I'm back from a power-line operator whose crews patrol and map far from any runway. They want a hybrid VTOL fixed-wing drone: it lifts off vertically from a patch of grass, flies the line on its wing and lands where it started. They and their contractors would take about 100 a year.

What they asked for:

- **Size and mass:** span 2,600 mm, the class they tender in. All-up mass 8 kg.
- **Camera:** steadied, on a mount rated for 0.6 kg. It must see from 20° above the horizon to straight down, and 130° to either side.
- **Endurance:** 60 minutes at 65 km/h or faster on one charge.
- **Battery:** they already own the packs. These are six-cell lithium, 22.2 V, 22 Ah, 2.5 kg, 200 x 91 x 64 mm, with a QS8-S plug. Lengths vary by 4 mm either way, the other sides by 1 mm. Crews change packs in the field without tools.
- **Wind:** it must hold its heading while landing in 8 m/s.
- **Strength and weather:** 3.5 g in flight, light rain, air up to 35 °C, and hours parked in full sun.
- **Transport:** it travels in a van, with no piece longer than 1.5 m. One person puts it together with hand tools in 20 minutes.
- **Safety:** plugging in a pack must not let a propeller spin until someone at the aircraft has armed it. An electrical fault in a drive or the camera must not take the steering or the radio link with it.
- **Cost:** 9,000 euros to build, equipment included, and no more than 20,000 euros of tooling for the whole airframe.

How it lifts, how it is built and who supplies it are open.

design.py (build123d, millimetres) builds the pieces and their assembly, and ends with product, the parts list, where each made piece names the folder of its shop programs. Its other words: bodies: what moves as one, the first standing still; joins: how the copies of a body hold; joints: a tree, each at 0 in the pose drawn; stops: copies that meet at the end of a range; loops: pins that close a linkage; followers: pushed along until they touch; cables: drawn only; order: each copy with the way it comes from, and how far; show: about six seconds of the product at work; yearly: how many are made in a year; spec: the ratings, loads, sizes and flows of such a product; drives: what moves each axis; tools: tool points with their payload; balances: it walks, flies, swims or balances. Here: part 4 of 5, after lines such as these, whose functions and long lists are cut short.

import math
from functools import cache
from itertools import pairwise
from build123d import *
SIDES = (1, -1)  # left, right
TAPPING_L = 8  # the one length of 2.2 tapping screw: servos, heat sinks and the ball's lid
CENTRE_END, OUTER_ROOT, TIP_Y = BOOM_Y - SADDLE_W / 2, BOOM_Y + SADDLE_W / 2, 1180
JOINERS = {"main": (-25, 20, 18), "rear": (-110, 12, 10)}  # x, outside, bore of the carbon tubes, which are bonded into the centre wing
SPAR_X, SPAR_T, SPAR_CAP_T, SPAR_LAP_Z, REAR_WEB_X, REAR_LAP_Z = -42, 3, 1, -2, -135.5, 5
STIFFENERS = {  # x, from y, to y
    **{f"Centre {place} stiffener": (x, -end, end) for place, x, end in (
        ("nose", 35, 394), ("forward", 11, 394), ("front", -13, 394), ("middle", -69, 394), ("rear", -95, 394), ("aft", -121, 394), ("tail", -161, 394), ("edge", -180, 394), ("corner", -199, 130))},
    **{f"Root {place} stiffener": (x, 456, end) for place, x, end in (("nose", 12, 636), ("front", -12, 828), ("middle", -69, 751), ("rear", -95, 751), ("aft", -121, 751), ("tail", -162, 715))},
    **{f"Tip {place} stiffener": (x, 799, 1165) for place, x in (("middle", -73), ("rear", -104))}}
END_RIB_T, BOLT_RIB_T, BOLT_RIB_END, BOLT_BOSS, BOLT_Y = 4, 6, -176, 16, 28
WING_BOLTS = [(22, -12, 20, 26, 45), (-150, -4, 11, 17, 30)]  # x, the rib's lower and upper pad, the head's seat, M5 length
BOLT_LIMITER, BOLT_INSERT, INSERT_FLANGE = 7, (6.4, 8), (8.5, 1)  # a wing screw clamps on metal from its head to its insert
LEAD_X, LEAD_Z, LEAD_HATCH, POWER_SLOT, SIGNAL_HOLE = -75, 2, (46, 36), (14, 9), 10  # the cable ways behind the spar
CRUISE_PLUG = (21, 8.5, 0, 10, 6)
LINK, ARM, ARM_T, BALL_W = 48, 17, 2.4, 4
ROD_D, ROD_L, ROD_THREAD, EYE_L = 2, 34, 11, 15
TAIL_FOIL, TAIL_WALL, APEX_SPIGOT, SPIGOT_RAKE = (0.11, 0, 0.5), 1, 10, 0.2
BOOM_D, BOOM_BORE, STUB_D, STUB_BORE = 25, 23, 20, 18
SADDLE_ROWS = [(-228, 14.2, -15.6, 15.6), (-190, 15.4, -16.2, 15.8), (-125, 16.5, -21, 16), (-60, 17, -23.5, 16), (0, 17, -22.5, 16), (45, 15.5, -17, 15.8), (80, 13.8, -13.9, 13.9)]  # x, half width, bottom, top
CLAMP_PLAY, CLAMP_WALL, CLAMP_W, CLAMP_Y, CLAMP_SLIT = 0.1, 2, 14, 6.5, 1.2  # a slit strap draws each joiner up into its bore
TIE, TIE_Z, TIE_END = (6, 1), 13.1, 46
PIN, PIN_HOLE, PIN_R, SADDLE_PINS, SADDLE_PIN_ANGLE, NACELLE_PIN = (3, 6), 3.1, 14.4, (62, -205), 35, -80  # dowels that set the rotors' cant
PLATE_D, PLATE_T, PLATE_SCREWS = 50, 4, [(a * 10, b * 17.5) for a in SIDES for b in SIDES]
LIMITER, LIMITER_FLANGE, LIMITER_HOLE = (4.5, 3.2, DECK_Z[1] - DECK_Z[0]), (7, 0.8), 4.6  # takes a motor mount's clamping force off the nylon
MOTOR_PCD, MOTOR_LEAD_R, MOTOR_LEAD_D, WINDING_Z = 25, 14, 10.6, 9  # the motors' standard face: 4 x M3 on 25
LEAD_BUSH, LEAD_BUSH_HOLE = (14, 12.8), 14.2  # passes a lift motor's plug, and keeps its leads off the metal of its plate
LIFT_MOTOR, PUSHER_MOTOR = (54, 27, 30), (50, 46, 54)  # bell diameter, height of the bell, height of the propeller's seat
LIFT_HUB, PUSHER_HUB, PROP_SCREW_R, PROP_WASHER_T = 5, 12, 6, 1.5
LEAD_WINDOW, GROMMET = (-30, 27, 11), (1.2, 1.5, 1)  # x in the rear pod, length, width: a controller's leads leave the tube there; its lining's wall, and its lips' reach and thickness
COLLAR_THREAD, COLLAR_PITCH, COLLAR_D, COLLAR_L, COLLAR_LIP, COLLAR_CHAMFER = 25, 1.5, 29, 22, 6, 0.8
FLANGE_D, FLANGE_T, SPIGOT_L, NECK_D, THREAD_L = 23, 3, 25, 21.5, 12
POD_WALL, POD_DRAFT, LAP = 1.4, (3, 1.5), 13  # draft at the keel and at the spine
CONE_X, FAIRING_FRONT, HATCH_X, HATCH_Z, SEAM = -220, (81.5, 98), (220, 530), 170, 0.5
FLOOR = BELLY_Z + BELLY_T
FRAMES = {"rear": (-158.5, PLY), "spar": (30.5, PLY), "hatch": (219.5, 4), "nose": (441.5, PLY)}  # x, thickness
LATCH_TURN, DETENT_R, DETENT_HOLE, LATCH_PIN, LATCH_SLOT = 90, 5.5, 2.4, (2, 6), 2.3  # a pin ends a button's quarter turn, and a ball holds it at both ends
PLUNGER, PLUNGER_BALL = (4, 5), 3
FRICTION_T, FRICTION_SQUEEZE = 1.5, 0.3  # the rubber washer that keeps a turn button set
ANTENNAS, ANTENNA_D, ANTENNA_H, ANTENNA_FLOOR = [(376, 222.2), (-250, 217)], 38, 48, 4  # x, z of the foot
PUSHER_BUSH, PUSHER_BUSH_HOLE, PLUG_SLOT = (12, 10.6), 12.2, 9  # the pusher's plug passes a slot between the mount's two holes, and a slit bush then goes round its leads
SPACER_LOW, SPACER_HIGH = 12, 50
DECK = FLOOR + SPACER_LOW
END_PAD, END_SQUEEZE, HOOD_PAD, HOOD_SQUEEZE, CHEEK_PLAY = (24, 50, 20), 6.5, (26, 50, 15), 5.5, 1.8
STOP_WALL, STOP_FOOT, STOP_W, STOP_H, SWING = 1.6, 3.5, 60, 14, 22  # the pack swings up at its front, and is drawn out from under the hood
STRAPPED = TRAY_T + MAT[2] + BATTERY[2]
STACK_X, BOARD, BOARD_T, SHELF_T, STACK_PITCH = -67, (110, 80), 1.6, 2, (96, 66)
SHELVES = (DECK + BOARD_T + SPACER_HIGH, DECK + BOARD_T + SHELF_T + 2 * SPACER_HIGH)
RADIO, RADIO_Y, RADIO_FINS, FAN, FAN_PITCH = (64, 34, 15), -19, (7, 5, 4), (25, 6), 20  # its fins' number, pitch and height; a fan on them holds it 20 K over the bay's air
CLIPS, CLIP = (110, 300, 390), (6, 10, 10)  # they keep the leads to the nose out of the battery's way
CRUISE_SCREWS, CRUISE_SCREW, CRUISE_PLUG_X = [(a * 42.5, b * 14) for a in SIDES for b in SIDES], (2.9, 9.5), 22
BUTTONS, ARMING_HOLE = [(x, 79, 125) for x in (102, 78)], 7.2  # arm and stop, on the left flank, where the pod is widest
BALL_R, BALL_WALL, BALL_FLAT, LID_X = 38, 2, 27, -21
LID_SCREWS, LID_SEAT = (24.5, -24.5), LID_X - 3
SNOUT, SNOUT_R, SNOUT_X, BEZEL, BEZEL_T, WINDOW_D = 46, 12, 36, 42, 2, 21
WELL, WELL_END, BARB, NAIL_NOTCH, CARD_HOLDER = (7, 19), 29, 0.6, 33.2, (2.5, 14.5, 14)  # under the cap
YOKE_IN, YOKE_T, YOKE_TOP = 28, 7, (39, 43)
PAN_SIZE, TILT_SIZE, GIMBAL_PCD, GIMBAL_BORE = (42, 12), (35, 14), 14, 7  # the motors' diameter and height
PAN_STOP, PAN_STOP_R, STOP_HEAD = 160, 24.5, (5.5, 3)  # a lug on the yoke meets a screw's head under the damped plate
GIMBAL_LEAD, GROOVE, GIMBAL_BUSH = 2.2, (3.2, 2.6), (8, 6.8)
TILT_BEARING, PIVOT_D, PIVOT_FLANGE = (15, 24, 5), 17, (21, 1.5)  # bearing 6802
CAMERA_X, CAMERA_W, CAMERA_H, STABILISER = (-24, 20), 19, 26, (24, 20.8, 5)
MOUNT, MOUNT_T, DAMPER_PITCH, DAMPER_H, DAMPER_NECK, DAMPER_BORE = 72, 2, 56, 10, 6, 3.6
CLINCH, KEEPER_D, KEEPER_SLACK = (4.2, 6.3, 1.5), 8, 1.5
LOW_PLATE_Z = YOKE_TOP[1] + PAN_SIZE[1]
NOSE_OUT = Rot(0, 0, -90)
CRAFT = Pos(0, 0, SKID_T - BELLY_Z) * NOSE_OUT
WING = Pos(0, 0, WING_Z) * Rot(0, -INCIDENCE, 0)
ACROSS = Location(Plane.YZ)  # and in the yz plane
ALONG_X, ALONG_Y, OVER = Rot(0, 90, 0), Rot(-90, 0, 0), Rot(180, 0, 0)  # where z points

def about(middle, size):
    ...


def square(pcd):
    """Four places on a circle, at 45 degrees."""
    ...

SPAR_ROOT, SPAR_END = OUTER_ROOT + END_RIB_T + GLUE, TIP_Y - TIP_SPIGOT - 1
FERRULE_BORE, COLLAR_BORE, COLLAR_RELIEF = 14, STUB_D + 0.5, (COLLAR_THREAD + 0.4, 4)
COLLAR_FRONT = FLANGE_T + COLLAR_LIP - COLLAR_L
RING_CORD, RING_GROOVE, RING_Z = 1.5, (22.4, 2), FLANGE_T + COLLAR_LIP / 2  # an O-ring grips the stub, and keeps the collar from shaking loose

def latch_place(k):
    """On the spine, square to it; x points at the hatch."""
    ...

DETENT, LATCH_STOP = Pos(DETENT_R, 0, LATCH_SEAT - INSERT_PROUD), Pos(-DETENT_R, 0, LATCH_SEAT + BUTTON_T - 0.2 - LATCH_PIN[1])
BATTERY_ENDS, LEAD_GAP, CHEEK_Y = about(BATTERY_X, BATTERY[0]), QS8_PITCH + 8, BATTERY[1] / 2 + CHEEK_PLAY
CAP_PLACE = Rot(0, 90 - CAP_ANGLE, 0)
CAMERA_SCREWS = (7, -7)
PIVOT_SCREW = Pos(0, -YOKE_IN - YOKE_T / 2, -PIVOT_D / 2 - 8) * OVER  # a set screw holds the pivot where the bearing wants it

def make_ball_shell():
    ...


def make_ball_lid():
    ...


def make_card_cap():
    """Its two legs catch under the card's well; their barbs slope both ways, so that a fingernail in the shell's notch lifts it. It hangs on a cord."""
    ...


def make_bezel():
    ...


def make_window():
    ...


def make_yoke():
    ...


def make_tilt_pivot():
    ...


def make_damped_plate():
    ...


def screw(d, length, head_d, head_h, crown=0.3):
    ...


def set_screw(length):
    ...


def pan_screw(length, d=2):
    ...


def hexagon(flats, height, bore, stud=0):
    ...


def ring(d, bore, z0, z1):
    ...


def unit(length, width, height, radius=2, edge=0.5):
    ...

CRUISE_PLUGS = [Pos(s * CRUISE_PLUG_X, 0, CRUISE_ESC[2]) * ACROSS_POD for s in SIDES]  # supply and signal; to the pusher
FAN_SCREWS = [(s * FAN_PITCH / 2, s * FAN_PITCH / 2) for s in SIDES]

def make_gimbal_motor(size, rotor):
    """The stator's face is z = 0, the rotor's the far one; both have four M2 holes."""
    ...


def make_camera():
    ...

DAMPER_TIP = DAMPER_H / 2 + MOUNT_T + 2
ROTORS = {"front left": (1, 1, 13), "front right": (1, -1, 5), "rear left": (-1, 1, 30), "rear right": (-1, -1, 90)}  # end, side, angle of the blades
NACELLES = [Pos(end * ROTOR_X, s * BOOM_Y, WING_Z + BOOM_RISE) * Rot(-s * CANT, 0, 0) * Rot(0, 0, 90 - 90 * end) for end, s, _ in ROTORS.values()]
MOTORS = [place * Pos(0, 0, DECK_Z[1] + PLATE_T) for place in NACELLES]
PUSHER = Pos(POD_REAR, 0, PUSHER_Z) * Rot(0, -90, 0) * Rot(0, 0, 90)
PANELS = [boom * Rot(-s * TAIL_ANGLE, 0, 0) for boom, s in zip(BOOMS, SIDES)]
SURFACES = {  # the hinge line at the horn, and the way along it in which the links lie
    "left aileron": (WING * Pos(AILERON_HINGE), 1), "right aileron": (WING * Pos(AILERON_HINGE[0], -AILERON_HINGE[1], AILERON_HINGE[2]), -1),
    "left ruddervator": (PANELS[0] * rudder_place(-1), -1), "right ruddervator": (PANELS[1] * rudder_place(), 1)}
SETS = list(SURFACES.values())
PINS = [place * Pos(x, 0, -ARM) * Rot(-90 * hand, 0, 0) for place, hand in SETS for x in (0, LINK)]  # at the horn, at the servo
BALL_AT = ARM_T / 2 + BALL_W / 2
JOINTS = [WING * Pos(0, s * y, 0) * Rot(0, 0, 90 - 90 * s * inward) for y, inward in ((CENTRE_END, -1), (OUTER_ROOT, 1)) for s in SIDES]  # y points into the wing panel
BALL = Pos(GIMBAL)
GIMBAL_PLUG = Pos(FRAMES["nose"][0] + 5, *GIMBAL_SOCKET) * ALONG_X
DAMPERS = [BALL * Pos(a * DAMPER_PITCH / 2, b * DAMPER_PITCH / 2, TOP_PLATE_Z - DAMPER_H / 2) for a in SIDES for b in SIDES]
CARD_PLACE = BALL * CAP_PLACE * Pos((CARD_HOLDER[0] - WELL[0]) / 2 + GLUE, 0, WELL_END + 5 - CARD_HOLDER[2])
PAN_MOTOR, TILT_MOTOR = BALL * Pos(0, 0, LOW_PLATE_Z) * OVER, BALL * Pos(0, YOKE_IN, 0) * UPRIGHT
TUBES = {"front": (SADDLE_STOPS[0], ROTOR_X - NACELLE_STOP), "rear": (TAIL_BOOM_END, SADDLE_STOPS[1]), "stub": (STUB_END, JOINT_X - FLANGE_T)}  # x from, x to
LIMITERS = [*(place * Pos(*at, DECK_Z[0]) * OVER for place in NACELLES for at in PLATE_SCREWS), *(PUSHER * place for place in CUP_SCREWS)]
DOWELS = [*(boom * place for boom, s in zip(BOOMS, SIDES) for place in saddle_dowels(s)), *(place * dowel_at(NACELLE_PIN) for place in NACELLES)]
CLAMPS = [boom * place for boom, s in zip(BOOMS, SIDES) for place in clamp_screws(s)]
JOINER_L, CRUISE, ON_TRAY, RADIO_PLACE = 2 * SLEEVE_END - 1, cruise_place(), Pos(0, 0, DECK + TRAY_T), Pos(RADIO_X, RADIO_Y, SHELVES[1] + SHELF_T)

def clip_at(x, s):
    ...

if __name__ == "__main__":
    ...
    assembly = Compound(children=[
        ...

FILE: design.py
        *[CRAFT * place * Pos(0, 0, -DAMPER_TIP - KEEPER_SLACK) * ring(KEEPER_D, 2.36, -1, 0) for place in DAMPERS[::3]],  # Keeper washer
        CRAFT * BALL * Pos(0, 0, LOW_PLATE_Z) * make_damped_plate(),  # Damped plate-1
        CRAFT * BALL * Pos(0, 0, LOW_PLATE_Z) * ring(*GIMBAL_BUSH, 0, MOUNT_T),  # Gimbal bush-1
        CRAFT * BALL * Pos(PAN_STOP_R, 0, LOW_PLATE_Z) * OVER * screw(3, 8, *STOP_HEAD),  # Pan stop-1
        CRAFT * BALL * Pos(PAN_STOP_R, 0, LOW_PLATE_Z + MOUNT_T) * hexagon(5.5, 4, 3),  # Pan stop nut-1
        CRAFT * PAN_MOTOR * make_gimbal_motor(PAN_SIZE, False),  # Pan stator-1
        CRAFT * PAN_MOTOR * make_gimbal_motor(PAN_SIZE, True),  # Pan rotor-1
        CRAFT * TILT_MOTOR * make_gimbal_motor(TILT_SIZE, False),  # Tilt stator-1
        CRAFT * TILT_MOTOR * make_gimbal_motor(TILT_SIZE, True),  # Tilt rotor-1
        *[CRAFT * PAN_MOTOR * Pos(*at, -MOUNT_T) * OVER * pan_screw(6) for at in square(GIMBAL_PCD)],  # Pan stator screw
        *[CRAFT * BALL * Pos(*at, YOKE_TOP[0] + 1.7) * OVER * pan_screw(6) for at in square(GIMBAL_PCD)],  # Pan rotor screw
        *[CRAFT * TILT_MOTOR * Pos(*at, -4.5) * OVER * pan_screw(8) for at in square(GIMBAL_PCD)],  # Tilt stator screw
        *[CRAFT * TILT_MOTOR * Pos(*at, TILT_SIZE[1] + 2.5) * pan_screw(6) for at in square(GIMBAL_PCD)],  # Tilt rotor screw
        CRAFT * BALL * make_yoke(),  # Yoke-1
        CRAFT * BALL * Pos(0, -YOKE_IN - YOKE_T, 0) * ALONG_Y * make_tilt_pivot(),  # Tilt pivot-1
        CRAFT * BALL * PIVOT_SCREW * ring(4, 3, -4, 0),  # Pivot insert-1
        CRAFT * BALL * PIVOT_SCREW * set_screw(8),  # Pivot screw-1
        CRAFT * BALL * Pos(0, -BALL_FLAT, 0) * ALONG_Y * ring(17.9, TILT_BEARING[0], 0, TILT_BEARING[2]),  # Tilt bearing inner ring-1
        CRAFT * BALL * Pos(0, -BALL_FLAT, 0) * ALONG_Y * ring(TILT_BEARING[1], 18, 0, TILT_BEARING[2]),  # Tilt bearing outer ring-1
        CRAFT * BALL * make_ball_shell(),  # Ball shell-1
        CRAFT * BALL * make_ball_lid(),  # Ball lid-1
        *[CRAFT * BALL * Pos(LID_SEAT, 0, z) * Rot(0, -90, 0) * pan_screw(TAPPING_L, 2.2) for z in LID_SCREWS],  # Lid screw
        CRAFT * CARD_PLACE * unit(*CARD_HOLDER, 0.5),  # Card holder-1
        CRAFT * BALL * CAP_PLACE * make_card_cap(),  # Card cap-1
        CRAFT * BALL * Pos(SNOUT_X - BEZEL_T, 0, 0) * ACROSS * make_bezel(),  # Bezel-1
        CRAFT * BALL * Pos(SNOUT_X - BEZEL_T, 0, 0) * ACROSS * make_window(),  # Window-1
        CRAFT * BALL * make_camera(),  # Camera-1
        CRAFT * BALL * Pos(0, (STABILISER[1] - CAMERA_W) / 2, -CAMERA_H / 2 - STABILISER[2]) * unit(*STABILISER, 0.5),  # Gimbal controller-1
        *[CRAFT * BALL * Pos(CAMERA_X[0] - 7, 0, z) * Rot(0, -90, 0) * pan_screw(10) for z in CAMERA_SCREWS],  # Camera screw
    ])

# ---------------------------------------------------------------- the product

WHITE, ALU, BLACK = "white paint", "aluminium 6061-T6", "black plastic"


def c(name, *numbers):
    return [f"{name}-{n}" for n in numbers or (1,)]


def first(name, count, after=0):
    return c(name, *range(after + 1, after + count + 1))


def made(name, material, finish, **more):
    return {name: {"folder": name.lower().replace(" ", "_"), "material": material, "finish": finish, **more}}


def bought(name, what, material=None, finish=None, grams=None, **more):
    given = {"bought": what, "material": material, "finish": finish, "grams": grams, **more}
    return {name: {key: value for key, value in given.items() if value is not None}}


def thread(d, pitch, start, end, male=False):
    return {"male": male, "d": d, "pitch": pitch, "from": list(start), "to": list(end)}


def tapped(d, pitch, places, z0, z1):
    return [thread(d, pitch, (*at, z0), (*at, z1)) for at in places]


def carbon(name, d, bore, length, finish=WHITE, more=""):
    return bought(name, f"roll-wrapped carbon tube {d} x {bore} x {length}{more}", "carbon fibre", finish, round(1.55e-3 * math.pi / 4 * (d * d - bore * bore) * length))


def outrunner(name, what, size, grams, threads):
    return {**bought(f"{name} base", what, ALU, "black paint", grams[0], threads=tapped(3, 0.5, square(MOTOR_PCD), 0, 5.5)),
            **bought(f"{name} winding", what, "copper", "copper", grams[1]), **bought(f"{name} bearing", what, "bearing steel 100Cr6", "steel", 3),
            **bought(f"{name} bell", what, ALU, "black paint", grams[2], threads=threads)}


def gimbal_motor(name, kind, size, torque, grams):
    what = f"hollow-shaft gimbal motor {kind} with encoder and driver, 24 V {torque} N m"
    return {**bought(f"{name} stator", what, ALU, "black paint", grams[0], threads=tapped(2, 0.4, square(GIMBAL_PCD), 0, 5)),
            **bought(f"{name} rotor", what, ALU, "black paint", grams[1], threads=tapped(2, 0.4, square(GIMBAL_PCD), size[1], 5.3))}


HANDS = ("Left", "Right")
PATCH = " with locking patch"  # on every screw that the motors shake
SKINS = ["Upper centre skin", "Lower centre skin", *(f"{hand} {face} skin" for hand in HANDS for face in ("upper", "lower"))]
OUTER_RIB_NAMES = ["Sleeve rib", "Sleeve end rib", "Stop rib", "Servo rib", "Tip rib"]
FRAME_NAMES = ["Rear frame", "Spar frame", "Hatch frame", "Nose frame"]
SERVO_NAME = "wing servo 10 mm, steel gears 300:1, ball bearing, 7.4 V 0.65 N m"

PIECES = [
    *(made(name, "ASA", WHITE) for name in ("Left pod half", "Right pod half", *SKINS)),
    *(made(name, "PA12", WHITE) for name in (
        "Tail cone", "Nose cap", "Hatch", "Wing fairing", "Front motor pod", "Rear motor pod", "Tail apex", "Aileron horn", "Yoke", "Ball shell", "Ball lid",
        *(f"{hand} {piece}" for hand in HANDS for piece in ("saddle", "keel", "wing tip", "wing cover", "tail panel", "tail cover", "ruddervator")))),
    *(made(name, "PA12", "grey plastic") for name in ("Front wing seat", "Rear wing seat", "Latch block", "Battery shoe", "Battery stop", "Bolt rib", "Sleeve cradle", "Left servo frame", "Right servo frame")),
    made("Card cap", "PA12", "black paint"),
    *(made(name, "plywood", "plywood") for name in (
        *FRAME_NAMES, "Longeron", "Inner centre rib", "Outer centre rib", "End rib", "Root rib", *OUTER_RIB_NAMES, "Notch rib", "Centre spar", "Centre rear web", "Outer spar", "Outer rear web", "Hinge block")),
    made("Belly plate", "plywood", "black paint"), made("Skid", "foam", "black rubber"),
    *(made(f"{hand} aileron", "spruce", WHITE) for hand in HANDS),
    *(made(name, "foam", "white plastic") for name in STIFFENERS),
    *(made(f"{name} sleeve", "phenolic laminate", "brown plastic") for name in ("Main outer", "Rear outer")),
    made("Heat sink", ALU, "aluminium"),
    *(made(name, ALU, "aluminium") for name in ("Turn button", "Lock tongue", "Motor plate", "Propeller washer", "Stub ferrule", "Tilt pivot", "Pusher mount")),
    *(made(name, ALU, "black anodised") for name in ("Gimbal top plate", "Damped plate")),
    made("Stub socket", ALU, "aluminium", threads=[thread(COLLAR_THREAD, COLLAR_PITCH, (0, 0, 0), (0, 0, 1.75 - THREAD_L), True)]),
    made("Collar", ALU, "black anodised", threads=[thread(COLLAR_THREAD, COLLAR_PITCH, (0, 0, COLLAR_FRONT), (0, 0, FLANGE_T - COLLAR_RELIEF[1]))]),
    made("Pushrod", "stainless steel 304", "stainless steel"), *(made(name, "PC", "dark grey plastic") for name in ("Battery tray", "Autopilot shelf", "Shelf")),
    made("Bezel", "acrylic", BLACK), made("Window", "acrylic", "clear"), made("Power board", "FR4", "green"),

    # Bonded from end rib to end rib and clamped in the saddles, they take a third of the booms' torque off the skins
    *(carbon(f"{name.capitalize()} joiner", d, bore, JOINER_L, BLACK, ", plies at 0 and 45 degrees") for name, (_, d, bore) in JOINERS.items()),
    *(carbon(f"{name.capitalize()} boom tube", BOOM_D, BOOM_BORE, TUBES[name][1] - TUBES[name][0], more=", cut and drilled by its supplier") for name in ("front", "rear")),
    bought("Boom tie", f"pultruded carbon strip {TIE[0]} x {TIE[1]} x {TIE_END - SADDLE_ROWS[0][0]}", "carbon fibre", BLACK, 2.6),
    bought("Boom dowel", f"ISO2338 {PIN[0]}x{PIN[1]}", finish="stainless steel"),
    *(bought(name, "woven glass tape 20 mm, laid in epoxy", "glass fibre", "white plastic", grams)
      for name, grams in (("Centre nose tape", 6), ("Left nose tape", 5), ("Right nose tape", 5), ("Spine tape", 0.8), ("Chin tape", 1.5))),
    carbon("Stub tube", STUB_D, STUB_BORE, TUBES["stub"][1] - TUBES["stub"][0]),
    *(bought(f"{face} spar cap", f"pultruded carbon strip {SPAR_T} x {SPAR_CAP_T} x {SPAR_END - OUTER_ROOT - END_RIB_T:.0f}", "carbon fibre", BLACK, 3.3) for face in ("Upper", "Lower")),
    outrunner("Lift motor", "brushless outrunner motor 5010, 360 rpm/V, 22.2 V 800 W", LIFT_MOTOR, (25, 80, 60),
              tapped(3, 0.5, [(s * PROP_SCREW_R, 0) for s in SIDES], LIFT_MOTOR[2], LIFT_MOTOR[1] - 3)),
    outrunner("Pusher motor", "brushless outrunner motor 4120 with Hall index sensor, 400 rpm/V, 22.2 V 1100 W", PUSHER_MOTOR, (30, 150, 110),
              [thread(8, 1.25, (0, 0, PUSHER_MOTOR[2] + PUSHER_HUB - 2), (0, 0, PUSHER_MOTOR[2] + PUSHER_HUB + 13), True)]),
    *(bought(f"{hand} propeller", f"beech propeller 17 x 5.8 inch, {hand.lower()}", "beech", "#e6d8c8 paint", 28) for hand in ("Clockwise", "Anticlockwise")),
    bought("Pusher propeller", "carbon pusher propeller 17 x 10 inch", "carbon fibre", "#5a5a4e plastic", 45),
    bought("Lead bush", f"nylon cable bush {LEAD_BUSH[0]} x {LEAD_BUSH[1]} x {PLATE_T}", "PA6", BLACK, 0.1),
    bought("Pusher bush", f"slit nylon cable bush {PUSHER_BUSH[0]} x {PUSHER_BUSH[1]} x {PLATE_T}", "PA6", BLACK, 0.1),
    bought("Boom grommet", f"oval grommet {LEAD_WINDOW[1]} x {LEAD_WINDOW[2]} for a 1 mm wall", "rubber EPDM", "black rubber", 0.5),
    *(bought(f"{name} limiter", f"compression limiter M5 x {length}", ALU, "aluminium", round(0.04 * length, 1)) for name, length in (
        ("Front rib", WING_BOLTS[0][2] - WING_BOLTS[0][1]), ("Rear rib", WING_BOLTS[1][2] - WING_BOLTS[1][1]), ("Fairing", WING_BOLTS[0][3] - WING_BOLTS[0][2]))),
    bought("Gimbal bush", f"nylon cable bush {GIMBAL_BUSH[0]} x {GIMBAL_BUSH[1]} x {MOUNT_T}", "PA6", BLACK, 0.05),
    bought("Limiter", f"flanged compression limiter M3 x {LIMITER[2]}", ALU, "black anodised", 0.15),
    bought("Lift controller", "speed controller with heat spreader and current limit, 22.2 V 50 A", ALU, "black paint", 15),
    bought("Motor plug", "keyed three-pin plug, 30 A", "PA6", "yellow plastic", 1.5), bought("Controller plug", "keyed plug, 2 x 30 A and two signal pins", "PA6", BLACK, 1.5),
    bought("Cruise controller", "speed controller with flanged heat sink, current limit and propeller parking, 22.2 V 80 A", ALU, "aluminium", 80),
    bought("Cruise plug", "keyed plug, 2 x 60 A and two signal pins", "PA6", BLACK, 4), bought("Pusher plug", "keyed plug, 3 x 60 A and three signal pins", "PA6", "yellow plastic", 5),
    bought("Servo", SERVO_NAME, ALU, "#8c1c24 paint", 21), bought("Servo arm", SERVO_NAME, ALU, "black paint", 2), bought("Servo plug", "keyed three-pin plug, 3 A", "PA6", BLACK, 0.2),
    bought("Hinge fork", "pinned hinge point 3 mm", "PA6", "white plastic", 0.2), bought("Hinge tongue", "pinned hinge point 3 mm", "PA6", "white plastic", 0.2),
    bought("Link eye", "ball link M2", "PA6", BLACK, 0.4, threads=[thread(ROD_D, 0.4, (EYE_L, 0, 0), (5, 0, 0))]), bought("Link ball", "ball link M2", "stainless steel 304", "stainless steel", 0.3),
    *(bought(f"Power {half}", f"XT60 panel connector {half}, 60 A", "PA6", "yellow plastic", 3.5) for half in ("plug", "socket")),
    *(bought(f"Signal {half}", f"MPX six-pin panel connector {half}, 10 A", "PA6", "green plastic", 1.5) for half in ("plug", "socket")),
    *(bought(f"Tail {half}", f"round connector {half} with concentric contacts, 3 x 5 A", "PBT-GF30", BLACK, grams) for half, grams in (("plug", 2), ("socket", 3))),
    bought("Battery", "lithium polymer battery 6S 22.2 V 22 Ah with protection board, thermistor and pull loop", "PVC", "#2a3550 plastic", 2490),
    bought("Battery mat", "self-adhesive non-slip pad 20 x 80 x 1", "silicone", "black rubber", 2),
    *(bought(f"{name} pad", "self-adhesive soft foam pad {} x {} x {}".format(*size), "foam", "black rubber", 1.5) for name, size in (("End", END_PAD), ("Hood", HOOD_PAD))),
    bought("Battery strap", "hook-and-loop strap 20 mm", "fabric", "black fabric", 8, flexible=True),
    *(bought(f"Battery {half}", f"QS8-S anti-spark connector {half}, 150 A, 300 A for seconds", "PA6", BLACK, 22) for half in ("plug", "socket")),
    *(bought(f"Gimbal {half}", f"round keyed connector {half}, 12 x 2 A", "PBT-GF30", BLACK, 2) for half in ("plug", "socket")),
    bought("Lead clip", "self-adhesive cable clip 8 mm", "PA6", "white plastic", 0.3),
    bought("Autopilot", "autopilot with inertial units, compass and barometers, 5 V 3 W", ALU, "#d8641c paint", 75), bought("Autopilot pad", "self-adhesive damping pad", "foam", "black rubber", 3),
    bought("Servo regulator", "voltage regulator 22.2 V to 7.4 V, limited to 4 A", ALU, "blue paint", 11), bought("Avionics regulator", "voltage regulator 22.2 V to 5 V 5 A", ALU, "blue paint", 20),
    bought("Radio", "command and video radio module with Ethernet input, finned case and fan outlet, 22.2 V 5 W", ALU, "black paint", 55, threads=tapped(2, 0.4, FAN_SCREWS, RADIO[2], RADIO[2] - 6)),
    bought("Radio fan", f"fan {FAN[0]} x {FAN[0]} x {FAN[1]}, 5 V 0.4 W", "PBT-GF30", BLACK, 5), bought("Satellite receiver", "dual-antenna satellite receiver module 5 V 1 W", ALU, "grey paint", 30),
    bought("Radio aerial", "self-adhesive flat dipole antenna 2.4 GHz", "PET", BLACK, 1),
    bought("Antenna", "helical satellite antenna", "ASA", BLACK, 25, threads=[thread(10, 1, (0, 0, 0), (0, 0, -ANTENNA_FLOOR - 7), True)]),
    bought("Pitot tube", "pitot-static probe 4 mm", ALU, "grey paint", 4), bought("Airspeed sensor", "differential pressure sensor module 5 V", "ABS", BLACK, 6),
    *(bought(f"{name} button", f"momentary panel push-button switch 7 mm{more}, 30 V 1 A", "ABS", f"{colour} plastic", 2, threads=[thread(7, 0.75, (0, 0, -POD_WALL), (0, 0, 3), True)])
      for name, more, colour in (("Arming", " with LED", "green"), ("Stop", "", "red"))),
    bought("Arming nut", "panel nut M7 x 0.75", "brass C360", "nickel", 0.7, threads=tapped(7, 0.75, [(0, 0)], 0, 2)),
    gimbal_motor("Pan", 3504, PAN_SIZE, 0.1, (28, 20)), gimbal_motor("Tilt", 2804, TILT_SIZE, 0.06, (22, 16)),
    bought("Card holder", "memory card socket on a flat lead", "PBT-GF30", "grey plastic", 1),
    bought("Camera", "zoom camera module with Ethernet output, 5 V 2 W", ALU, "black paint", 45, threads=[thread(2, 0.4, (CAMERA_X[0], 0, z), (CAMERA_X[0] + 5, 0, z)) for z in CAMERA_SCREWS]),
    bought("Gimbal controller", "gimbal controller module with inertial unit and 5 V regulator, 22.2 V 1 W", "FR4", BLACK, 5),
    bought("Damper", "push-in gimbal damper ball", "silicone", "dark grey rubber", 1.5),
    bought("Keeper pin", "anti-drop pin for gimbal dampers", "acetal (POM)", BLACK, 0.2), bought("Keeper washer", "push-on lock washer for an anti-drop pin", "acetal (POM)", BLACK, 0.1),
    *(bought(f"Plunger {part}", f"ball plunger {PLUNGER[0]} x {PLUNGER[1]}, 4 to 7 N", "stainless steel 304", "stainless steel", 0.15) for part in ("body", "ball")),
    bought("Short spacer", f"hexagon spacer M3 x {SPACER_LOW}", ALU, "aluminium", 0.6, threads=tapped(3, 0.5, [(0, 0)], 0, SPACER_LOW)),
    bought("Long spacer", f"hexagon spacer M3 x {SPACER_HIGH} with stud", ALU, "aluminium", 3.5,
           threads=[*tapped(3, 0.5, [(0, 0)], SPACER_HIGH, SPACER_HIGH - 9), thread(3, 0.5, (0, 0, 0), (0, 0, -6), True)]),
    *(bought(name, f"ISO7380 M5x{bolt[4]}{PATCH}", finish="stainless steel") for name, bolt in zip(("Front wing screw", "Rear wing screw"), WING_BOLTS)),
    *(bought(name, what + PATCH, finish="stainless steel") for name, what in {
        "Latch screw": "ISO7380 M3x8", "Floor screw": "ISO10642 M3x8", "Tray screw": "ISO7380 M3x12", "Shelf screw": "ISO7380 M3x8", "Pitot screw": "ISO4026 M3x5",
        "Pusher screw": "ISO4762 M3x8", "Mount screw": "ISO7380 M3x8", "Motor screw": "ISO4762 M3x8", "Plate screw": "ISO4762 M3x8", "Propeller screw": "ISO7380 M3x12",
        "Gimbal screw": "ISO7380 M3x16", "Pan stator screw": "ISO7045 M2x6", "Pan rotor screw": "ISO7045 M2x6", "Tilt stator screw": "ISO7045 M2x8", "Tilt rotor screw": "ISO7045 M2x6",
        "Pivot screw": "ISO4026 M3x8", "Camera screw": "ISO7045 M2x10", "Fan screw": "ISO7045 M2x10", "Clamp screw": "ISO4762 M3x16"}.items()),
    *(bought(name, what, finish="stainless steel") for name, what in {
        "Antenna nut": "ISO4035 M10x1", "Pusher washer": "ISO7089 M8", "Pusher nut": "ISO7040 M8", **dict.fromkeys(("Servo screw", "Lid screw", "Sink screw"), f"TAPPING 2.2x{TAPPING_L}"),
        "Link screw": "ISO7045 M2x10", "Link nut": "ISO10511 M2", "Rod nut": "ISO4032 M2",
        "Latch pin": f"ISO2338 {LATCH_PIN[0]}x{LATCH_PIN[1]}", "Gimbal nut": "CLINCH M3", "Pan stop": "ISO4762 M3x8", "Pan stop nut": "ISO10511 M3",
        "Clamp nut": "ISO4032 M3", "Clamp washer": "ISO7089 M3", "Cruise screw": "TAPPING {}x{}".format(*CRUISE_SCREW)}.items()),
    bought("Collar ring", f"ORING {STUB_D}x{RING_CORD}", "rubber EPDM"),
    bought("Friction washer", f"rubber washer 3 x 7 x {FRICTION_T}", "rubber EPDM", "dark grey rubber", 0.1),
    bought("Lock screw", "ISO7380 M4x8" + PATCH, finish="blackened steel"),
    bought("Wing insert", f"flanged, knurled heat-set insert M5 x {BOLT_INSERT[1]}", "brass C360", "brass", 1.1, threads=tapped(5, 0.8, [(0, 0)], 0, -BOLT_INSERT[1])),
    *(bought(f"{name} insert", "INSERT M3x4") for name in ("Latch", "Pitot", "Pivot")),
    bought("Tilt bearing inner ring", "BEARING 6802"), bought("Tilt bearing outer ring", "BEARING 6802"),
]

PROP_NAMES = [*c("Clockwise propeller", 1), *c("Anticlockwise propeller", 1, 2), *c("Clockwise propeller", 2)]
SURFACE_NAMES = [f"{name.capitalize()}-1" for name in SURFACES]
COVER_NAMES = [f"{hand} {where} cover-1" for where in ("wing", "tail") for hand in HANDS]

BODIES = {"frame": c("Right pod half")}
JOINT_LIST, LOOPS, DRIVES, STOPS, FOLLOWERS = [], [], [], [], []


def joint(name, on, copies, place, axis=(0, 0, 1), kind="hinge", **more):
    BODIES[name] = copies
    JOINT_LIST.append({"name": name, "type": kind, "on": on, "moves": name, "at": parked(spot(place)), "axis": facing(way_of(place, axis)), **more})


def spot(place, *at):
    return (place * Pos(*at) if at else place).position


def way_of(place, way):
    return (place * Pos(way)).position - place.position


def parked(point, place=CRAFT):
    """A point of the aircraft, in the product's frame."""
    return [round(v, 5) for v in (place * Pos(Vector(point))).position]


def facing(way):
    return parked(way, NOSE_OUT)


# A lift rotor gives 39 N at 6900 rpm and 0.8 N m; hovering takes 23 N and 0.48 N m
for k, name in enumerate(ROTORS):
    joint(f"{name} rotor", "frame", [*c("Lift motor bell", k + 1), PROP_NAMES[k], *c("Propeller washer", k + 1), *first("Propeller screw", 2, 2 * k)], MOTORS[k])
    DRIVES.append({"joint": f"{name} rotor", "by": [*c("Lift motor base", k + 1), *c("Lift motor bell", k + 1)], "rated": 0.55, "peak": 0.8, "speed": 6900 * 6})
# The pusher's disc reaches below the skid: the autopilot locks it out near the ground, and its controller parks it level by the index sensor
joint("pusher", "frame", ["Pusher motor bell-1", "Pusher propeller-1", "Pusher washer-1", "Pusher nut-1"], PUSHER)

DRIVES.append({"joint": "pusher", "by": ["Pusher motor base-1", "Pusher motor bell-1"], "rated": 0.6, "peak": 1.1, "speed": 8000 * 6})
for k, (name, (place, _)) in enumerate(SURFACES.items()):
    pin = lambda n: [f"{part}-{2 * k + n}" for part in ("Link ball", "Link screw", "Link nut")]
    travel = [-28, 22] if k < 2 else [-20, 28]  # up is positive
    joint(name, "frame", [SURFACE_NAMES[k], *first("Hinge tongue", 3, 3 * k), *pin(1), *(c("Aileron horn", k + 1) if k < 2 else [])], place, (0, 1, 0), range=travel)
    joint(f"{name} servo", "frame", [*c("Servo arm", k + 1), *pin(2)], place * Pos(LINK, 0, 0), (0, 1, 0))
    joint(f"{name} link", f"{name} servo", [*c("Pushrod", k + 1), *first("Link eye", 2, 2 * k), *first("Rod nut", 2, 2 * k)], PINS[2 * k + 1] * Pos(0, 0, BALL_AT))
    LOOPS.append({"between": [f"{name} link", name], "at": parked(spot(PINS[2 * k], 0, 0, BALL_AT)), "axis": facing(way_of(place, (0, 1, 0)))})
    DRIVES.append({"joint": name, "by": [*c("Servo", k + 1), *c("Servo arm", k + 1)], "rated": 0.25, "peak": 0.65, "speed": 400})
joint("pan", "frame", ["Pan rotor-1", "Yoke-1", "Tilt stator-1", "Tilt pivot-1", "Pivot insert-1", "Pivot screw-1", "Tilt bearing inner ring-1",
                       *first("Pan rotor screw", 4), *first("Tilt stator screw", 4)], BALL, range=[-PAN_STOP, PAN_STOP])  # its controller keeps 10 degrees short of the stop
STOPS += [{"joint": "pan", "at": s * PAN_STOP, "between": ["Yoke-1", "Pan stop-1"]} for s in SIDES]
joint("tilt", "pan", ["Tilt rotor-1", "Ball shell-1", "Ball lid-1", "Card cap-1", "Card holder-1", "Bezel-1", "Window-1", "Camera-1", "Gimbal controller-1", "Tilt bearing outer ring-1",
                      *first("Tilt rotor screw", 4), *first("Camera screw", 2), *first("Lid screw", 2)], BALL, (0, 1, 0), range=[-30, 90])
DRIVES += [{"joint": name.lower(), "by": [f"{name} stator-1", f"{name} rotor-1"], "rated": peak / 2, "peak": peak, "speed": 100} for name, peak in (("Pan", 0.1), ("Tilt", 0.06))]
for k, end in enumerate(("rear", "front")):
    button, ball = f"Turn button-{k + 1}", f"Plunger ball-{k + 1}"
    joint(f"{end} button", "frame", [button], latch_place(k), range=[0, LATCH_TURN], holds_by=[f"Friction washer-{k + 1}", button])
    STOPS += [{"joint": f"{end} button", "at": at, "between": [button, f"Latch pin-{k + 1}"]} for at in (0, LATCH_TURN)]
    joint(f"{end} detent", "frame", [ball], latch_place(k) * DETENT, kind="slide", range=[-0.8, 0])
    FOLLOWERS.append({"joint": f"{end} detent", "between": [ball, button], "toward": 1})
BODIES["hatch"] = ["Hatch-1", "Antenna-1", "Antenna nut-1"]
JOINT_LIST.append({"name": "hatch", "type": "slide", "on": "frame", "moves": "hatch", "at": parked((sum(HATCH_X) / 2, 0, HATCH_Z)), "axis": [0, 0, 1], "range": [0, 80],
                   "loose": True, "after": {"rear button": LATCH_TURN, "front button": LATCH_TURN}})


def joined(how, these, those):
    return [[a, b, how] for a in these for b in those]


POD_HALVES, FRAME_COPIES = ["Left pod half-1", "Right pod half-1"], [f"{name}-1" for name in FRAME_NAMES]
CENTRE_RIB_COPIES = [copy for name in ("Bolt rib", "Inner centre rib", "Outer centre rib", "End rib") for copy in c(name, 1, 2)]
DISCONNECTS = [("Power", 3), ("Power", 4), ("Signal", 5), ("Signal", 6)]
JOINER_COPIES = ["Main joiner-1", "Rear joiner-1"]
POD_COPIES = [*c("Front motor pod", 1, 2), *c("Rear motor pod", 1, 2)]
REGULATORS = [*c("Servo regulator", 1, 2), "Avionics regulator-1"]
CENTRE_STIFFENERS = [f"{name}-1" for name in STIFFENERS if name.startswith("Centre")]
OUTER_STIFFENERS = [name for name in STIFFENERS if not name.startswith("Centre")]
JOINS = [
    *joined("glue", POD_HALVES, [*FRAME_COPIES, "Tail cone-1", "Nose cap-1", "Belly plate-1", "Latch block-1", "Spine tape-1", "Chin tape-1"]),
    *joined("glue", c("Belly plate"), ["Skid-1", *FRAME_COPIES[:3]]), *joined("glue", c("Longeron", 1, 2), FRAME_COPIES[:3]),
    ["Front wing seat-1", "Spar frame-1", "glue"], ["Rear wing seat-1", "Rear frame-1", "glue"], ["Latch block-1", "Hatch frame-1", "glue"],
    *([f"Latch screw-{n}", f"Latch insert-{n}", "glue"] for n in (1, 2)),  # their locking patches
    *([f"{part}-{n}", seat, "glue"] for n, seat in enumerate(("Latch block-1", "Nose cap-1"), 1) for part in ("Latch pin", "Plunger body")),
    # The inserts are knurled, and are melted in
    *joined("press", c("Wing insert", 1, 2), c("Front wing seat")), *joined("press", c("Wing insert", 3, 4), c("Rear wing seat")), ["Latch insert-1", "Latch block-1", "press"],
    *joined("press", ["Latch insert-2", "Pitot insert-1"], c("Nose cap")), ["Pivot insert-1", "Yoke-1", "press"],
    # The equipment sits on adhesive tape, which peels off to change it
    *joined("glue", c("Autopilot shelf"), ["Autopilot pad-1", *REGULATORS]), ["Autopilot-1", "Autopilot pad-1", "glue"], ["Gimbal controller-1", "Camera-1", "glue"],
    *joined("glue", c("Shelf"), ["Radio-1", "Satellite receiver-1"]), *joined("glue", c("Battery shoe"), ["End pad-1", "Hood pad-1"]), ["Airspeed sensor-1", "Nose frame-1", "glue"],
    *([f"Radio aerial-{n}", half, "glue"] for n, half in enumerate(POD_HALVES, 1)), *joined("glue", c("Battery tray"), c("Battery mat", 1, 2)),
    # These connectors hold by their sprung contacts, and the strap by hook and loop; all come apart by hand
    ["Battery plug-1", "Battery socket-1", "press"], ["Gimbal plug-1", "Gimbal socket-1", "press"], *([f"{kind} plug-{n}", f"{kind} socket-{n}", "press"] for kind, n in DISCONNECTS),
    *joined("press", c("Cruise controller"), ["Cruise plug-1", "Pusher plug-1"]), *joined("tie", c("Battery strap"), ["Battery-1", "Battery tray-1"]),
    ["Battery socket-1", "Battery stop-1", "glue"], ["Gimbal socket-1", "Nose frame-1", "glue"], *joined("glue", c("Shelf"), [f"{kind} plug-{n}" for kind, n in DISCONNECTS]),
    *joined("glue", ["Upper centre skin-1", "Lower centre skin-1"], [*CENTRE_RIB_COPIES, "Centre spar-1", "Centre rear web-1", *CENTRE_STIFFENERS, "Centre nose tape-1"]),
    ["Upper centre skin-1", "Lower centre skin-1", "glue"], *joined("glue", JOINER_COPIES, CENTRE_RIB_COPIES), *joined("glue", c("Centre spar"), CENTRE_RIB_COPIES[:6]),
    *([f"{end} rib limiter-{n}", f"Bolt rib-{n}", "glue"] for end in ("Front", "Rear") for n in (1, 2)), *joined("glue", first("Fairing limiter", 4), c("Wing fairing")),
    *([f"Lead bush-{n}", f"Motor plate-{n}", "glue"] for n in range(1, 5)), ["Pusher bush-1", "Pusher mount-1", "glue"],
    *([f"Limiter-{n + 1}", [*POD_COPIES, "Tail cone-1"][n // 4], "glue"] for n in range(len(LIMITERS))),
    *([f"Lift controller-{n}", f"Heat sink-{n}", "glue"] for n in range(1, 5)),  # with heat-conducting adhesive
    *([f"{end} plug-{n}", f"{host}-{n}", "press"] for end, host in (("Motor", "Lift controller"), ("Controller", "Lift controller"), ("Servo", "Servo")) for n in range(1, 5)),
    *joined("glue", c("Tail apex"), ["Left tail panel-1", "Right tail panel-1"]),
    *joined("snap", first("Damper", 4), ["Gimbal top plate-1", "Damped plate-1"]), *joined("press", first("Gimbal nut", 4), c("Gimbal top plate")),
    *([f"Keeper pin-{n}", other, "press"] for n, damper in ((1, 1), (2, 4)) for other in (f"Damper-{damper}", f"Keeper washer-{n}")),
    *joined("glue", c("Ball shell"), ["Card holder-1", "Bezel-1", "Tilt bearing outer ring-1"]), ["Window-1", "Bezel-1", "glue"], ["Gimbal bush-1", "Damped plate-1", "glue"],
    ["Card cap-1", "Ball shell-1", "snap"], ["Tilt pivot-1", "Tilt bearing inner ring-1", "press"],
]
for n, hand in enumerate(HANDS, 1):
    ribs, tubes = [f"{name}-{n}" for name in ("Root rib", *OUTER_RIB_NAMES)], [f"Front boom tube-{n}", f"Rear boom tube-{n}"]
    JOINS += [
        *joined("glue", c("Longeron", n), [f"{hand} pod half-1", *first("Lead clip", 3, 3 * n - 3)]),
        *joined("glue", [f"{hand} upper skin-1", f"{hand} lower skin-1"], [*ribs, f"Outer rear web-{n}", f"{hand} wing tip-1", f"{hand} servo frame-1",
                                                                            f"Notch rib-{n}", f"{hand} nose tape-1", *(f"{name}-{n}" for name in OUTER_STIFFENERS)]),
        [f"{hand} upper skin-1", f"{hand} lower skin-1", "glue"],
        *([f"{face} spar cap-{n}", other, "glue"] for face in ("Upper", "Lower") for other in (f"Outer spar-{n}", f"{hand} {face.lower()} skin-1")),
        *joined("glue", [f"Main outer sleeve-{n}", f"Rear outer sleeve-{n}"], ribs[:3]), *joined("glue", c("Outer spar", n), ribs),
        *joined("glue", first("Sleeve cradle", 2, 2 * n - 2), [f"Outer spar-{n}", f"Main outer sleeve-{n}"]),
        *joined("glue", c("End rib", n), [f"Lock tongue-{n}", f"Power plug-{n}", f"Signal plug-{n}"]), *joined("glue", c("Root rib", n), [f"Lock tongue-{n + 2}", f"Signal plug-{n + 2}"]),
        *joined("glue", c("Outer rear web", n), [*first("Hinge fork", 3, 3 * n - 3), *first("Hinge block", 3, 3 * n - 3)]),
        *([f"Hinge fork-{k}", f"Hinge block-{k}", "glue"] for k in range(3 * n - 2, 3 * n + 1)),
        *joined("glue", c(f"{hand} aileron"), [*first("Hinge tongue", 3, 3 * n - 3), f"Aileron horn-{n}"]),
        *joined("glue", c(f"{hand} tail panel"), [*first("Hinge fork", 3, 3 * n + 3), f"Stub tube-{n}"]), *joined("glue", c(f"{hand} ruddervator"), first("Hinge tongue", 3, 3 * n + 3)),
        *joined("glue", c(f"{hand} saddle"), [*tubes, f"{hand} keel-1", f"Boom tie-{2 * n - 1}", *first("Boom dowel", 2, 2 * n - 2)]), *joined("clamp", c(f"{hand} saddle"), JOINER_COPIES),
        *joined("glue", c(f"{hand} keel"), [*tubes, f"Boom tie-{2 * n}"]), *joined("glue", first("Boom tie", 2, 2 * n - 2), tubes), [f"Boom grommet-{n}", tubes[1], "snap"],
        *joined("glue", c(f"{hand} saddle"), [f"Power socket-{n}", *c("Signal socket", n, n + 2)]),  # in silicone, so that they follow their plugs
        *([other, POD_COPIES[k], "glue"] for k, boom in zip((n - 1, n + 1), tubes) for other in (boom, f"Boom dowel-{k + 5}")),
        [f"Rear boom tube-{n}", f"Stub socket-{n}", "glue"],
        *joined("glue", c("Stub ferrule", n), [f"Stub tube-{n}", f"Tail plug-{n}"]), [f"Tail socket-{n}", f"Stub socket-{n}", "glue"],
    ]

UP, DOWN, FORE, AFT, LEFT, RIGHT = [0, 0, 1], [0, 0, -1], [1, 0, 0], [-1, 0, 0], [0, 1, 0], [0, -1, 0]
WING_UP = way_of(WING, UP)


def put(copies, way=None, travel=40):
    copies = [copies] if isinstance(copies, str) else copies
    return {"put": copies} if way is None else {"put": copies, "from": facing(way), "travel": travel}


def steered(copy, *moves):
    return {"put": [copy], "path": [facing(move) for move in moves]}


def group(name, way, travel, *parts):
    return [{"group": name, "steps": list(parts)}, put(f"@{name}", way, travel)]


def motor_parts(name, n):
    return [f"{name} base-{n}", f"{name} winding-{n}", *first(f"{name} bearing", 2, 2 * n - 2), f"{name} bell-{n}"]


def surface_steps(k):
    """A control surface with its hinges, then its servo, cover and pushrod."""
    place, hand = SETS[k]
    way = lambda *v: way_of(place, v)
    hinges = [put([f"Hinge fork-{n}", f"Hinge tongue-{n}"], way(1, 0, 0), 20) for n in range(3 * k + 1, 3 * k + 4)]
    ends = [put([f"{name}-{2 * k + n}" for name in names], way(2 * n - 3, 0, 0), 15) for n in (1, 2) for names in (["Rod nut"], ["Link eye", "Link ball"])]
    return [
        *group(list(SURFACES)[k], way(-1, 0, 0), 70, put(SURFACE_NAMES[k]), *([put(c("Aileron horn", k + 1), way(0, 0, -1), 15)] if k < 2 else []), *hinges),
        *group(f"servo {k + 1}", way(0, 0, -1), 30, put([*c("Servo", k + 1), *c("Servo arm", k + 1)]), put(c("Servo plug", k + 1), way(0, -hand, 0), 8)),
        put(COVER_NAMES[k], way(0, 0, -1), 30), put(first("Servo screw", 2, 2 * k), way(0, 0, -1), 25),
        *group(f"pushrod {k + 1}", way(0, hand, 0), 8, put(c("Pushrod", k + 1)), *ends),
        put(first("Link screw", 2, 2 * k), way(0, hand, 0), 14), put(first("Link nut", 2, 2 * k), way(0, -hand, 0), 6)]


def end_rib_steps(copy, k):
    inward = way_of(JOINTS[k], LEFT)
    return group(f"wing joint {k + 1}", WING_UP, 50, put(copy), put([f"{name}-{k + 1}" for name in ("Lock tongue", "Signal plug", "Power plug")[:3 if k < 2 else 2]], inward, 30))


def outer_wing_steps(n):
    hand, out, back = HANDS[n - 1], (LEFT, RIGHT)[n - 1], (RIGHT, LEFT)[n - 1]
    return group(
        f"{hand.lower()} wing", out, 230, put(f"{hand} lower skin-1"), put([f"Lower spar cap-{n}", f"{hand} nose tape-1"], WING_UP), *end_rib_steps(f"Root rib-{n}", n + 1),
        *(put(f"{name}-{n}", WING_UP) for name in OUTER_RIB_NAMES), put([f"Outer spar-{n}", f"Outer rear web-{n}", f"{hand} servo frame-1"], WING_UP),
        put([f"Upper spar cap-{n}", *first("Hinge block", 3, 3 * n - 3), *first("Sleeve cradle", 2, 2 * n - 2), *(f"{name}-{n}" for name in ("Notch rib", *OUTER_STIFFENERS))], WING_UP),
        put([f"Main outer sleeve-{n}", f"Rear outer sleeve-{n}"], back, 220), put(f"{hand} wing tip-1", WING_UP), put(f"{hand} upper skin-1", WING_UP), *surface_steps(n - 1))


def lift_drive_steps(k):
    up, down, left, right = (way_of(MOTORS[k], way) for way in (UP, DOWN, LEFT, RIGHT))
    return [put(first("Limiter", 4, 4 * k), down, 55),
            *group(f"lift motor {k + 1}", up, 20, put(c("Motor plate", k + 1)), put(c("Lead bush", k + 1), up, 10), put(motor_parts("Lift motor", k + 1), up),
                   put(first("Motor screw", 4, 4 * k), down, 15)),
            put(first("Plate screw", 4, 4 * k), down, 65),
            *group(f"controller {k + 1}", down, 25, put(c("Heat sink", k + 1)), put(c("Lift controller", k + 1), up, 10),
                   put(c("Motor plug", k + 1), left, 8), put(c("Controller plug", k + 1), right, 8)),
            put(first("Sink screw", 2, 2 * k), down, 20),
            put(PROP_NAMES[k], up, 20), put(c("Propeller washer", k + 1), up, 20), put(first("Propeller screw", 2, 2 * k), up, 20)]


def clamp_steps(k):
    way = lambda *v: way_of(CLAMPS[k], v)
    return [steered(f"Clamp nut-{k + 1}", way(7, 0, 0), (0, SIDES[k // 2] * CLAMP_Y, 0), (0, 0, -30)), *(put(f"Clamp {part}-{k + 1}", DOWN, 25) for part in ("washer", "screw"))]


def boom_steps(n):
    """The saddle lies on its back. The upper tie is slid in dry, and glue is spread on its open laps. The harness is soldered on the bench, the tubes are threaded
    on to its leads, and both are laid in with the sockets; the lower tie is laid on the tubes, and the keel closes over all."""
    hand, out, rear = HANDS[n - 1], (LEFT, RIGHT)[n - 1], NACELLES[n + 1]
    dowels = lambda *numbers: [put(c("Boom dowel", k), way_of(DOWELS[k - 1], DOWN), 12) for k in numbers]
    return group(
        f"{hand.lower()} boom", out, 270, put(f"{hand} saddle-1"), *clamp_steps(2 * n - 2), *clamp_steps(2 * n - 1), put(f"Boom tie-{2 * n - 1}", AFT, 280),
        put([f"Front boom tube-{n}", f"Rear boom tube-{n}", f"Power socket-{n}", *c("Signal socket", n, n + 2)], DOWN, 30), *dowels(2 * n - 1, 2 * n),
        put(f"Boom tie-{2 * n}", DOWN, 20), put(f"{hand} keel-1", DOWN, 30),
        put(f"Front motor pod-{n}", FORE, 60), put(f"Rear motor pod-{n}", AFT, 290), *dowels(n + 4, n + 6),
        steered(f"Boom grommet-{n}", *(way_of(rear, move) for move in ((6, -5, 0), (24, 0, 0), (0, 0, -10), (0, 12, -35)))),
        *group(f"coupling {n}", AFT, 40, put(f"Stub socket-{n}"), put(f"Tail socket-{n}", FORE, 70)),
        *lift_drive_steps(n - 1), *lift_drive_steps(n + 1))


def panel_steps(n):
    """A tail panel goes on to the apex's spigot; the collar is on its stub before the ferrule is bonded."""
    return [put(f"{HANDS[n - 1]} tail panel-1", way_of(PANELS[n - 1], Vector(SPIGOT_RAKE, SIDES[n - 1], 0).normalized()), 20), put(f"Stub tube-{n}", FORE, 90),
            *group(f"collar {n}", FORE, 20, put(f"Collar-{n}"), put(f"Collar ring-{n}", AFT, 10)), put(f"Stub ferrule-{n}", FORE, 45), put(f"Tail plug-{n}", FORE, 30)]


def longeron_steps(n, travel):
    return group(f"longeron {n}", LEFT, travel, put(f"Longeron-{n}"), put(first("Lead clip", 3, 3 * n - 3), DOWN, 12))


def latch_steps(k):
    return put([f"{name}-{k + 1}" for name in ("Latch insert", "Latch pin", "Plunger body", "Plunger ball")], way_of(latch_place(k), UP), 10)


def button_steps(k):
    return [put(c(name, k + 1), way_of(latch_place(k), UP), 15) for name in ("Turn button", "Friction washer", "Latch screw")]


ORDER = [
    put("Right pod half-1"), put(["Radio aerial-2", "Spine tape-1", "Chin tape-1"], LEFT, 90), *longeron_steps(2, 90),
    *group("rear frame", LEFT, 160, put("Rear frame-1"), put("Rear wing seat-1", FORE), put(c("Wing insert", 3, 4), WING_UP, 12)),
    *group("spar frame", LEFT, 160, put("Spar frame-1"), put("Front wing seat-1", AFT), put(c("Wing insert", 1, 2), WING_UP, 12)),
    *group("hatch frame", LEFT, 160, put("Hatch frame-1"), put("Latch block-1", AFT), latch_steps(0)),
    *group("nose frame", LEFT, 160, put("Nose frame-1"), put("Airspeed sensor-1", FORE)),
    *group("tail cone", LEFT, 160, put("Tail cone-1"), put("Antenna-2", UP), put("Antenna nut-2", DOWN, 12)),
    *group("nose", LEFT, 100, put("Nose cap-1"), put("Pitot insert-1", DOWN, 10), latch_steps(1)),
    *longeron_steps(1, 40), *group("left half", LEFT, 100, put("Left pod half-1"), put("Radio aerial-1", RIGHT, 15)),
    *group("belly", DOWN, 40, put("Belly plate-1"), put(first("Floor screw", 6), DOWN, 15), put(first("Short spacer", 6), UP, 15), put("Skid-1", DOWN, 15)),
    # The stack is built and plugged on the bench, where it is open on all sides, and is lowered through the wing's seat with its loom on it. Its screws are reached through the skid.
    # The main socket, on its leads, is passed forward through the frames and waits in the nose until its holder is in; the loom's other ends follow it, or go aft
    *group("stack", UP, 230, put("Power board-1"), put(first("Short spacer", 4, 6), DOWN, 15), put(first("Long spacer", 4), UP, 15),
           *group("autopilot shelf", UP, 20, put("Autopilot shelf-1"), put(["Autopilot pad-1", *REGULATORS], UP), put("Autopilot-1", UP)), put(first("Long spacer", 4, 4), UP, 15),
           *group("radio shelf", UP, 20, put("Shelf-1"), put(["Radio-1", "Satellite receiver-1"], UP), put("Radio fan-1", UP), put(first("Fan screw", 2), UP, 15),
                  put([f"{kind} plug-{n}" for kind, n in DISCONNECTS], DOWN, 20)),
           put(first("Shelf screw", 4), UP, 15)),
    put(first("Floor screw", 4, 6), DOWN, 20),
    {"group": "tray", "steps": [put("Battery tray-1"), put(c("Battery mat", 1, 2), UP, 10)]}, steered("@tray", (0, 0, 152), (182, 0, 0), (0, 0, 80)),
    {"group": "shoe", "steps": [put("Battery shoe-1"), put(["End pad-1", "Hood pad-1"], FORE)]}, steered("@shoe", (0, 0, 60), (200, 0, 0), (0, 0, 160)),
    put("Battery stop-1", UP, 230), put(first("Tray screw", 6), UP, 15), put("Battery socket-1", UP, 200),
    *(steered(f"{name} button-1", (0, -45, 0), (55 - at[0], 0, 0), (0, 0, 130)) for name, at in zip(("Arming", "Stop"), BUTTONS)), put(c("Arming nut", 1, 2), LEFT, 12),
    steered("Gimbal socket-1", (-25, 0, 0), (0, 0, 100)), put([f"{kind} socket-{n}" for kind, n in DISCONNECTS], UP, 130),
    *group("centre wing", WING_UP, 70, put("Lower centre skin-1"), put("Centre nose tape-1", WING_UP), put(CENTRE_RIB_COPIES[:6], WING_UP, 50),
           put([*c("Front rib limiter", 1, 2), *c("Rear rib limiter", 1, 2)], WING_UP, 50), *end_rib_steps("End rib-1", 0), *end_rib_steps("End rib-2", 1),
           put(["Centre spar-1", "Centre rear web-1", *CENTRE_STIFFENERS], WING_UP, 50), put(JOINER_COPIES, LEFT, 1070), put("Upper centre skin-1", WING_UP)),
    *group("fairing", WING_UP, 60, put("Wing fairing-1"), put(first("Fairing limiter", 4), WING_UP, 20)), put([*c("Front wing screw", 1, 2), *c("Rear wing screw", 1, 2)], WING_UP, 70),
    *boom_steps(1), *boom_steps(2), *outer_wing_steps(1), *outer_wing_steps(2), put(first("Lock screw", 4), WING_UP, 20),
    *group("tail", AFT, 60, put("Tail apex-1"), *panel_steps(1), *panel_steps(2)), *surface_steps(2), *surface_steps(3),  # their leads are drawn while the bays are open
    *group("pusher", AFT, 30, put("Pusher mount-1"), put(motor_parts("Pusher motor", 1), AFT), put("Pusher bush-1", FORE, 15), put(first("Pusher screw", 4), FORE, 20)),
    # The pusher's lead and the supply hang out of the tail cone's window, and are plugged there
    *group("cruise controller", way_of(CRUISE, DOWN), 45, put("Cruise controller-1"), put(["Cruise plug-1", "Pusher plug-1"], way_of(CRUISE, UP), 12)),
    put(first("Cruise screw", 4), way_of(CRUISE, DOWN), 20),
    *(put(copy, way_of(place, UP), 15) for n, place in enumerate(LIMITERS[16:], 1) for copy in (f"Limiter-{n + 16}", f"Mount screw-{n}")),
    *(put(name, AFT, 35) for name in ("Pusher propeller-1", "Pusher washer-1", "Pusher nut-1")),
    put("Pitot tube-1", FORE, 30), put("Pitot screw-1", DOWN, 12),
    *group("gimbal", DOWN, 30, put("Yoke-1"), put("Pivot insert-1", DOWN, 10), put(["Pan stator-1", "Pan rotor-1"], UP, 20), put(first("Pan rotor screw", 4), DOWN, 12),
           *group("damped plate", UP, 20, put("Damped plate-1"), put("Pan stop-1", DOWN, 12), put(["Pan stop nut-1", "Gimbal bush-1"], UP, 10)),
           put(first("Pan stator screw", 4), UP, 12), put(first("Damper", 4), UP, 20),
           *group("top plate", UP, 20, put("Gimbal top plate-1"), put(first("Gimbal nut", 4), DOWN, 10)), put(c("Keeper pin", 1, 2), UP, 30), put(c("Keeper washer", 1, 2), DOWN, 4),
           *group("ball", DOWN, 80, put("Ball shell-1"), put(["Tilt stator-1", "Tilt rotor-1"], LEFT, 20), put(first("Tilt rotor screw", 4), RIGHT, 10),
                  put(["Tilt bearing inner ring-1", "Tilt bearing outer ring-1"], RIGHT, 12), put("Bezel-1", FORE, 10), put("Window-1", FORE, 10),
                  *(put(name, way_of(CAP_PLACE, UP), 25) for name in ("Card holder-1", "Card cap-1"))),
           # The pivot is pressed while the ball is empty: an anvil reaches in through the lid's opening, and backs the bearing's inner ring
           put(first("Tilt stator screw", 4), LEFT, 15), put("Tilt pivot-1", RIGHT, 20), put("Pivot screw-1", DOWN, 15),
           *group("camera", AFT, 70, put("Ball lid-1"), put("Camera-1", FORE), put("Gimbal controller-1", DOWN, 5), put(first("Camera screw", 2), AFT, 20)),
           put(first("Lid screw", 2), AFT, 20)),
    put(first("Gimbal screw", 4), UP, 80), put("Gimbal plug-1", FORE, 10),
    {"put": ["Battery-1"], "turn": {"at": parked((BATTERY_ENDS[0] + 1.9, 0, DECK + STRAPPED)), "axis": facing(RIGHT), "angle": SWING},
     "path": [facing((15, 0, 5)), facing((135, 0, 80)), [0, 0, 140]]},
    {"put": ["Battery strap-1"], "in_place": "tied"}, put("Battery plug-1", UP, 180),
    *group("hatch", UP, 80, put("Hatch-1"), put("Antenna-1", UP), put("Antenna nut-1", DOWN, 12)), *button_steps(0), *button_steps(1),
]


def lead(d, colour, corners, bodies=None, radii=None):
    """A cable along corners, each rounded to 3.2 diameters unless radii names another; bodies: the corners that ride on a moving body."""
    points, through = [Vector(p) for p in corners], []
    for k, here in enumerate(points):
        ways = [(b - a).normalized() for a, b in ((points[max(k - 1, 0)], here), (here, points[min(k + 1, len(points) - 1)])) if (b - a).length]
        back = (radii or {}).get(k, 3.2 * d) * math.tan(math.radians(ways[0].get_angle(ways[-1]) / 2))
        for at, way in ((here - ways[0] * back, ways[0]), (here + ways[-1] * back, ways[-1]))[:len(ways)]:
            through.append([(bodies or {}).get(k, "frame"), parked(at), facing(way)])
    return {"d": d, "finish": f"{colour} rubber", "through": through}


def cores(corners, apart=(0, 0, 0.8), d=1.2, **more):
    """A thin lead, as its supply and return cores side by side; its signal cores run with them"""
    return [lead(d, colour, [Vector(p) + Vector(apart) * s for p in corners], **more) for s, colour in zip(SIDES, ("red", "black"))]


# Rails
#   22.2 V: 58 A in hover, 16 A in cruise, 107 A in conversion and 169 A with every controller at its limit. Battery with its protection board,
#   QS8-S (the main disconnect), 8 AWG, J1 of the power board, shunt (210 A full scale), then
#     the drives' switch (six MOSFETs), and behind it a 60 A fuse for each of
#       J2, J3 (XT60, 12 AWG): XT60 on the top shelf and in the wing joint, 14 AWG to two lift controllers, each limited to 30 A; three phase leads to each motor
#       J4 (XT60, 12 AWG): the cruise controller's plug; it is limited to 46 A; three phase leads of 12 AWG and the index sensor's lead from the pusher's plug
#     ahead of the switch and of those fuses, each with a self-resetting fuse of its own (XT30): J5, J9 the left and right servo regulator; J6 the avionics regulator;
#       J7 the radio, which feeds its fan; J10 the gimbal
#   7.4 V 4 A, twice: each regulator feeds its own side's aileron and ruddervator servos (1.5 A each, stalled) by 20 AWG, through the MPX connectors
#     (supply, return, two servos' and two controllers' signals) and the tail plug; each servo is on a plug in its bay
#   5 V 5 A: avionics regulator to autopilot, and from it to satellite receiver, airspeed sensor and J8 (current and voltage sensing)
#   Gimbal: J10, Ethernet from the radio and the autopilot's serial line meet at the gimbal socket. One bundle of micro-coaxial cores goes on through both
# hollow shafts: 22.2 V and the motor bus to the gimbal controller, which feeds the tilt driver and gives the camera its 5 V
# J11 carries both buttons, which are normally open, and the arming button's lamp. Holding the arming button for 2 s sets a latch on the board, which keeps the drives' switch on
# with no contact or lead in its path; a battery change clears it. Half a second on the stop button cuts all five motors, whatever the autopilot does; the radio's stop command
# ends their signals. A charge gives about 70 minutes at 20 m/s.
OUTLETS = {  # on the board
    "J1": (47, 0), "J2": (-25, 33), "J3": (-25, -33), "J4": (-46, 0), "J5": (22, 35), "J6": (-2, -35), "J7": (10, -35), "J8": (-2, 35), "J9": (22, -35), "J10": (34, -35), "J11": (10, 35)}
INLET_PITCH, XT60_PITCH = 20, 7.2
BOARD_TOP, SHELF_TOPS = DECK + BOARD_T, [z + SHELF_T for z in SHELVES]
PILOT_X, PILOT_Y, PILOT_Z = about(STACK_X, 82), 22, SHELF_TOPS[0] + 16
NOSE_X, FLOOR_LEAD, REGULATOR_TOP = FRAMES["nose"][0], FLOOR + 3.6, SHELF_TOPS[0] + 10
SERVO_LEAD = {"apart": (0, 0, 0.9), "d": 1.6}
CABLES = []


def outlet(name, z, dx=0, dy=0):
    return STACK_X + OUTLETS[name][0] + dx, OUTLETS[name][1] + dy, z


def rise(name, x, y, z, dx=0):
    """From a small outlet up beside the shelves."""
    return [outlet(name, BOARD_TOP + (4 if name in ("J8", "J11") else 10), dx), outlet(name, 44, dx), (x, y, 62), (x, y, z)]


def into_wing(s, start, z, loop_x, loop_ys, x, plug_length):
    """From a disconnect round a loop, whose slack lets the wing be lifted to reach it, and behind the spar to the wing joint."""
    out, back = (s * y for y in loop_ys)
    return [start, (start.X, start.Y, z), (loop_x, out, z), (loop_x, back, z), (x, back, z), spot(WING, x, back, LEAD_Z), spot(WING, x, s * (CENTRE_END - plug_length), LEAD_Z)]


def to_nose(s, dy, dz):
    """Along one wall of the battery bay, through the clips and the hatch frame."""
    clips = [[spot(clip_at(x, s), end, 0, -CLIP[2] / 2) for end in (-8, 8)] for x in CLIPS]
    corners = [(20, s * 52, 142), (45, s * 53, 145), *clips[0], (205, s * 64, 146), (235, s * 64, 146), *clips[1], *clips[2]]
    return [Vector(p) + Vector(0, s * dy, dz) for p in corners]


def at_cruise(k, y, top):
    """Over a loop, whose slack lets the cruise controller out of its window, and down into one of its plugs."""
    knee, end = (spot(CRUISE * CRUISE_PLUGS[k], y, 0, CRUISE_PLUG[3] + z) for z in (22, 0))
    return [(knee.X, knee.Y, top), knee, end]


def into_gimbal_socket(dy, dz):
    return [*to_nose(-1, dy, dz), *(spot(GIMBAL_PLUG, -dz, -dy, z) for z in (-22, -12))]
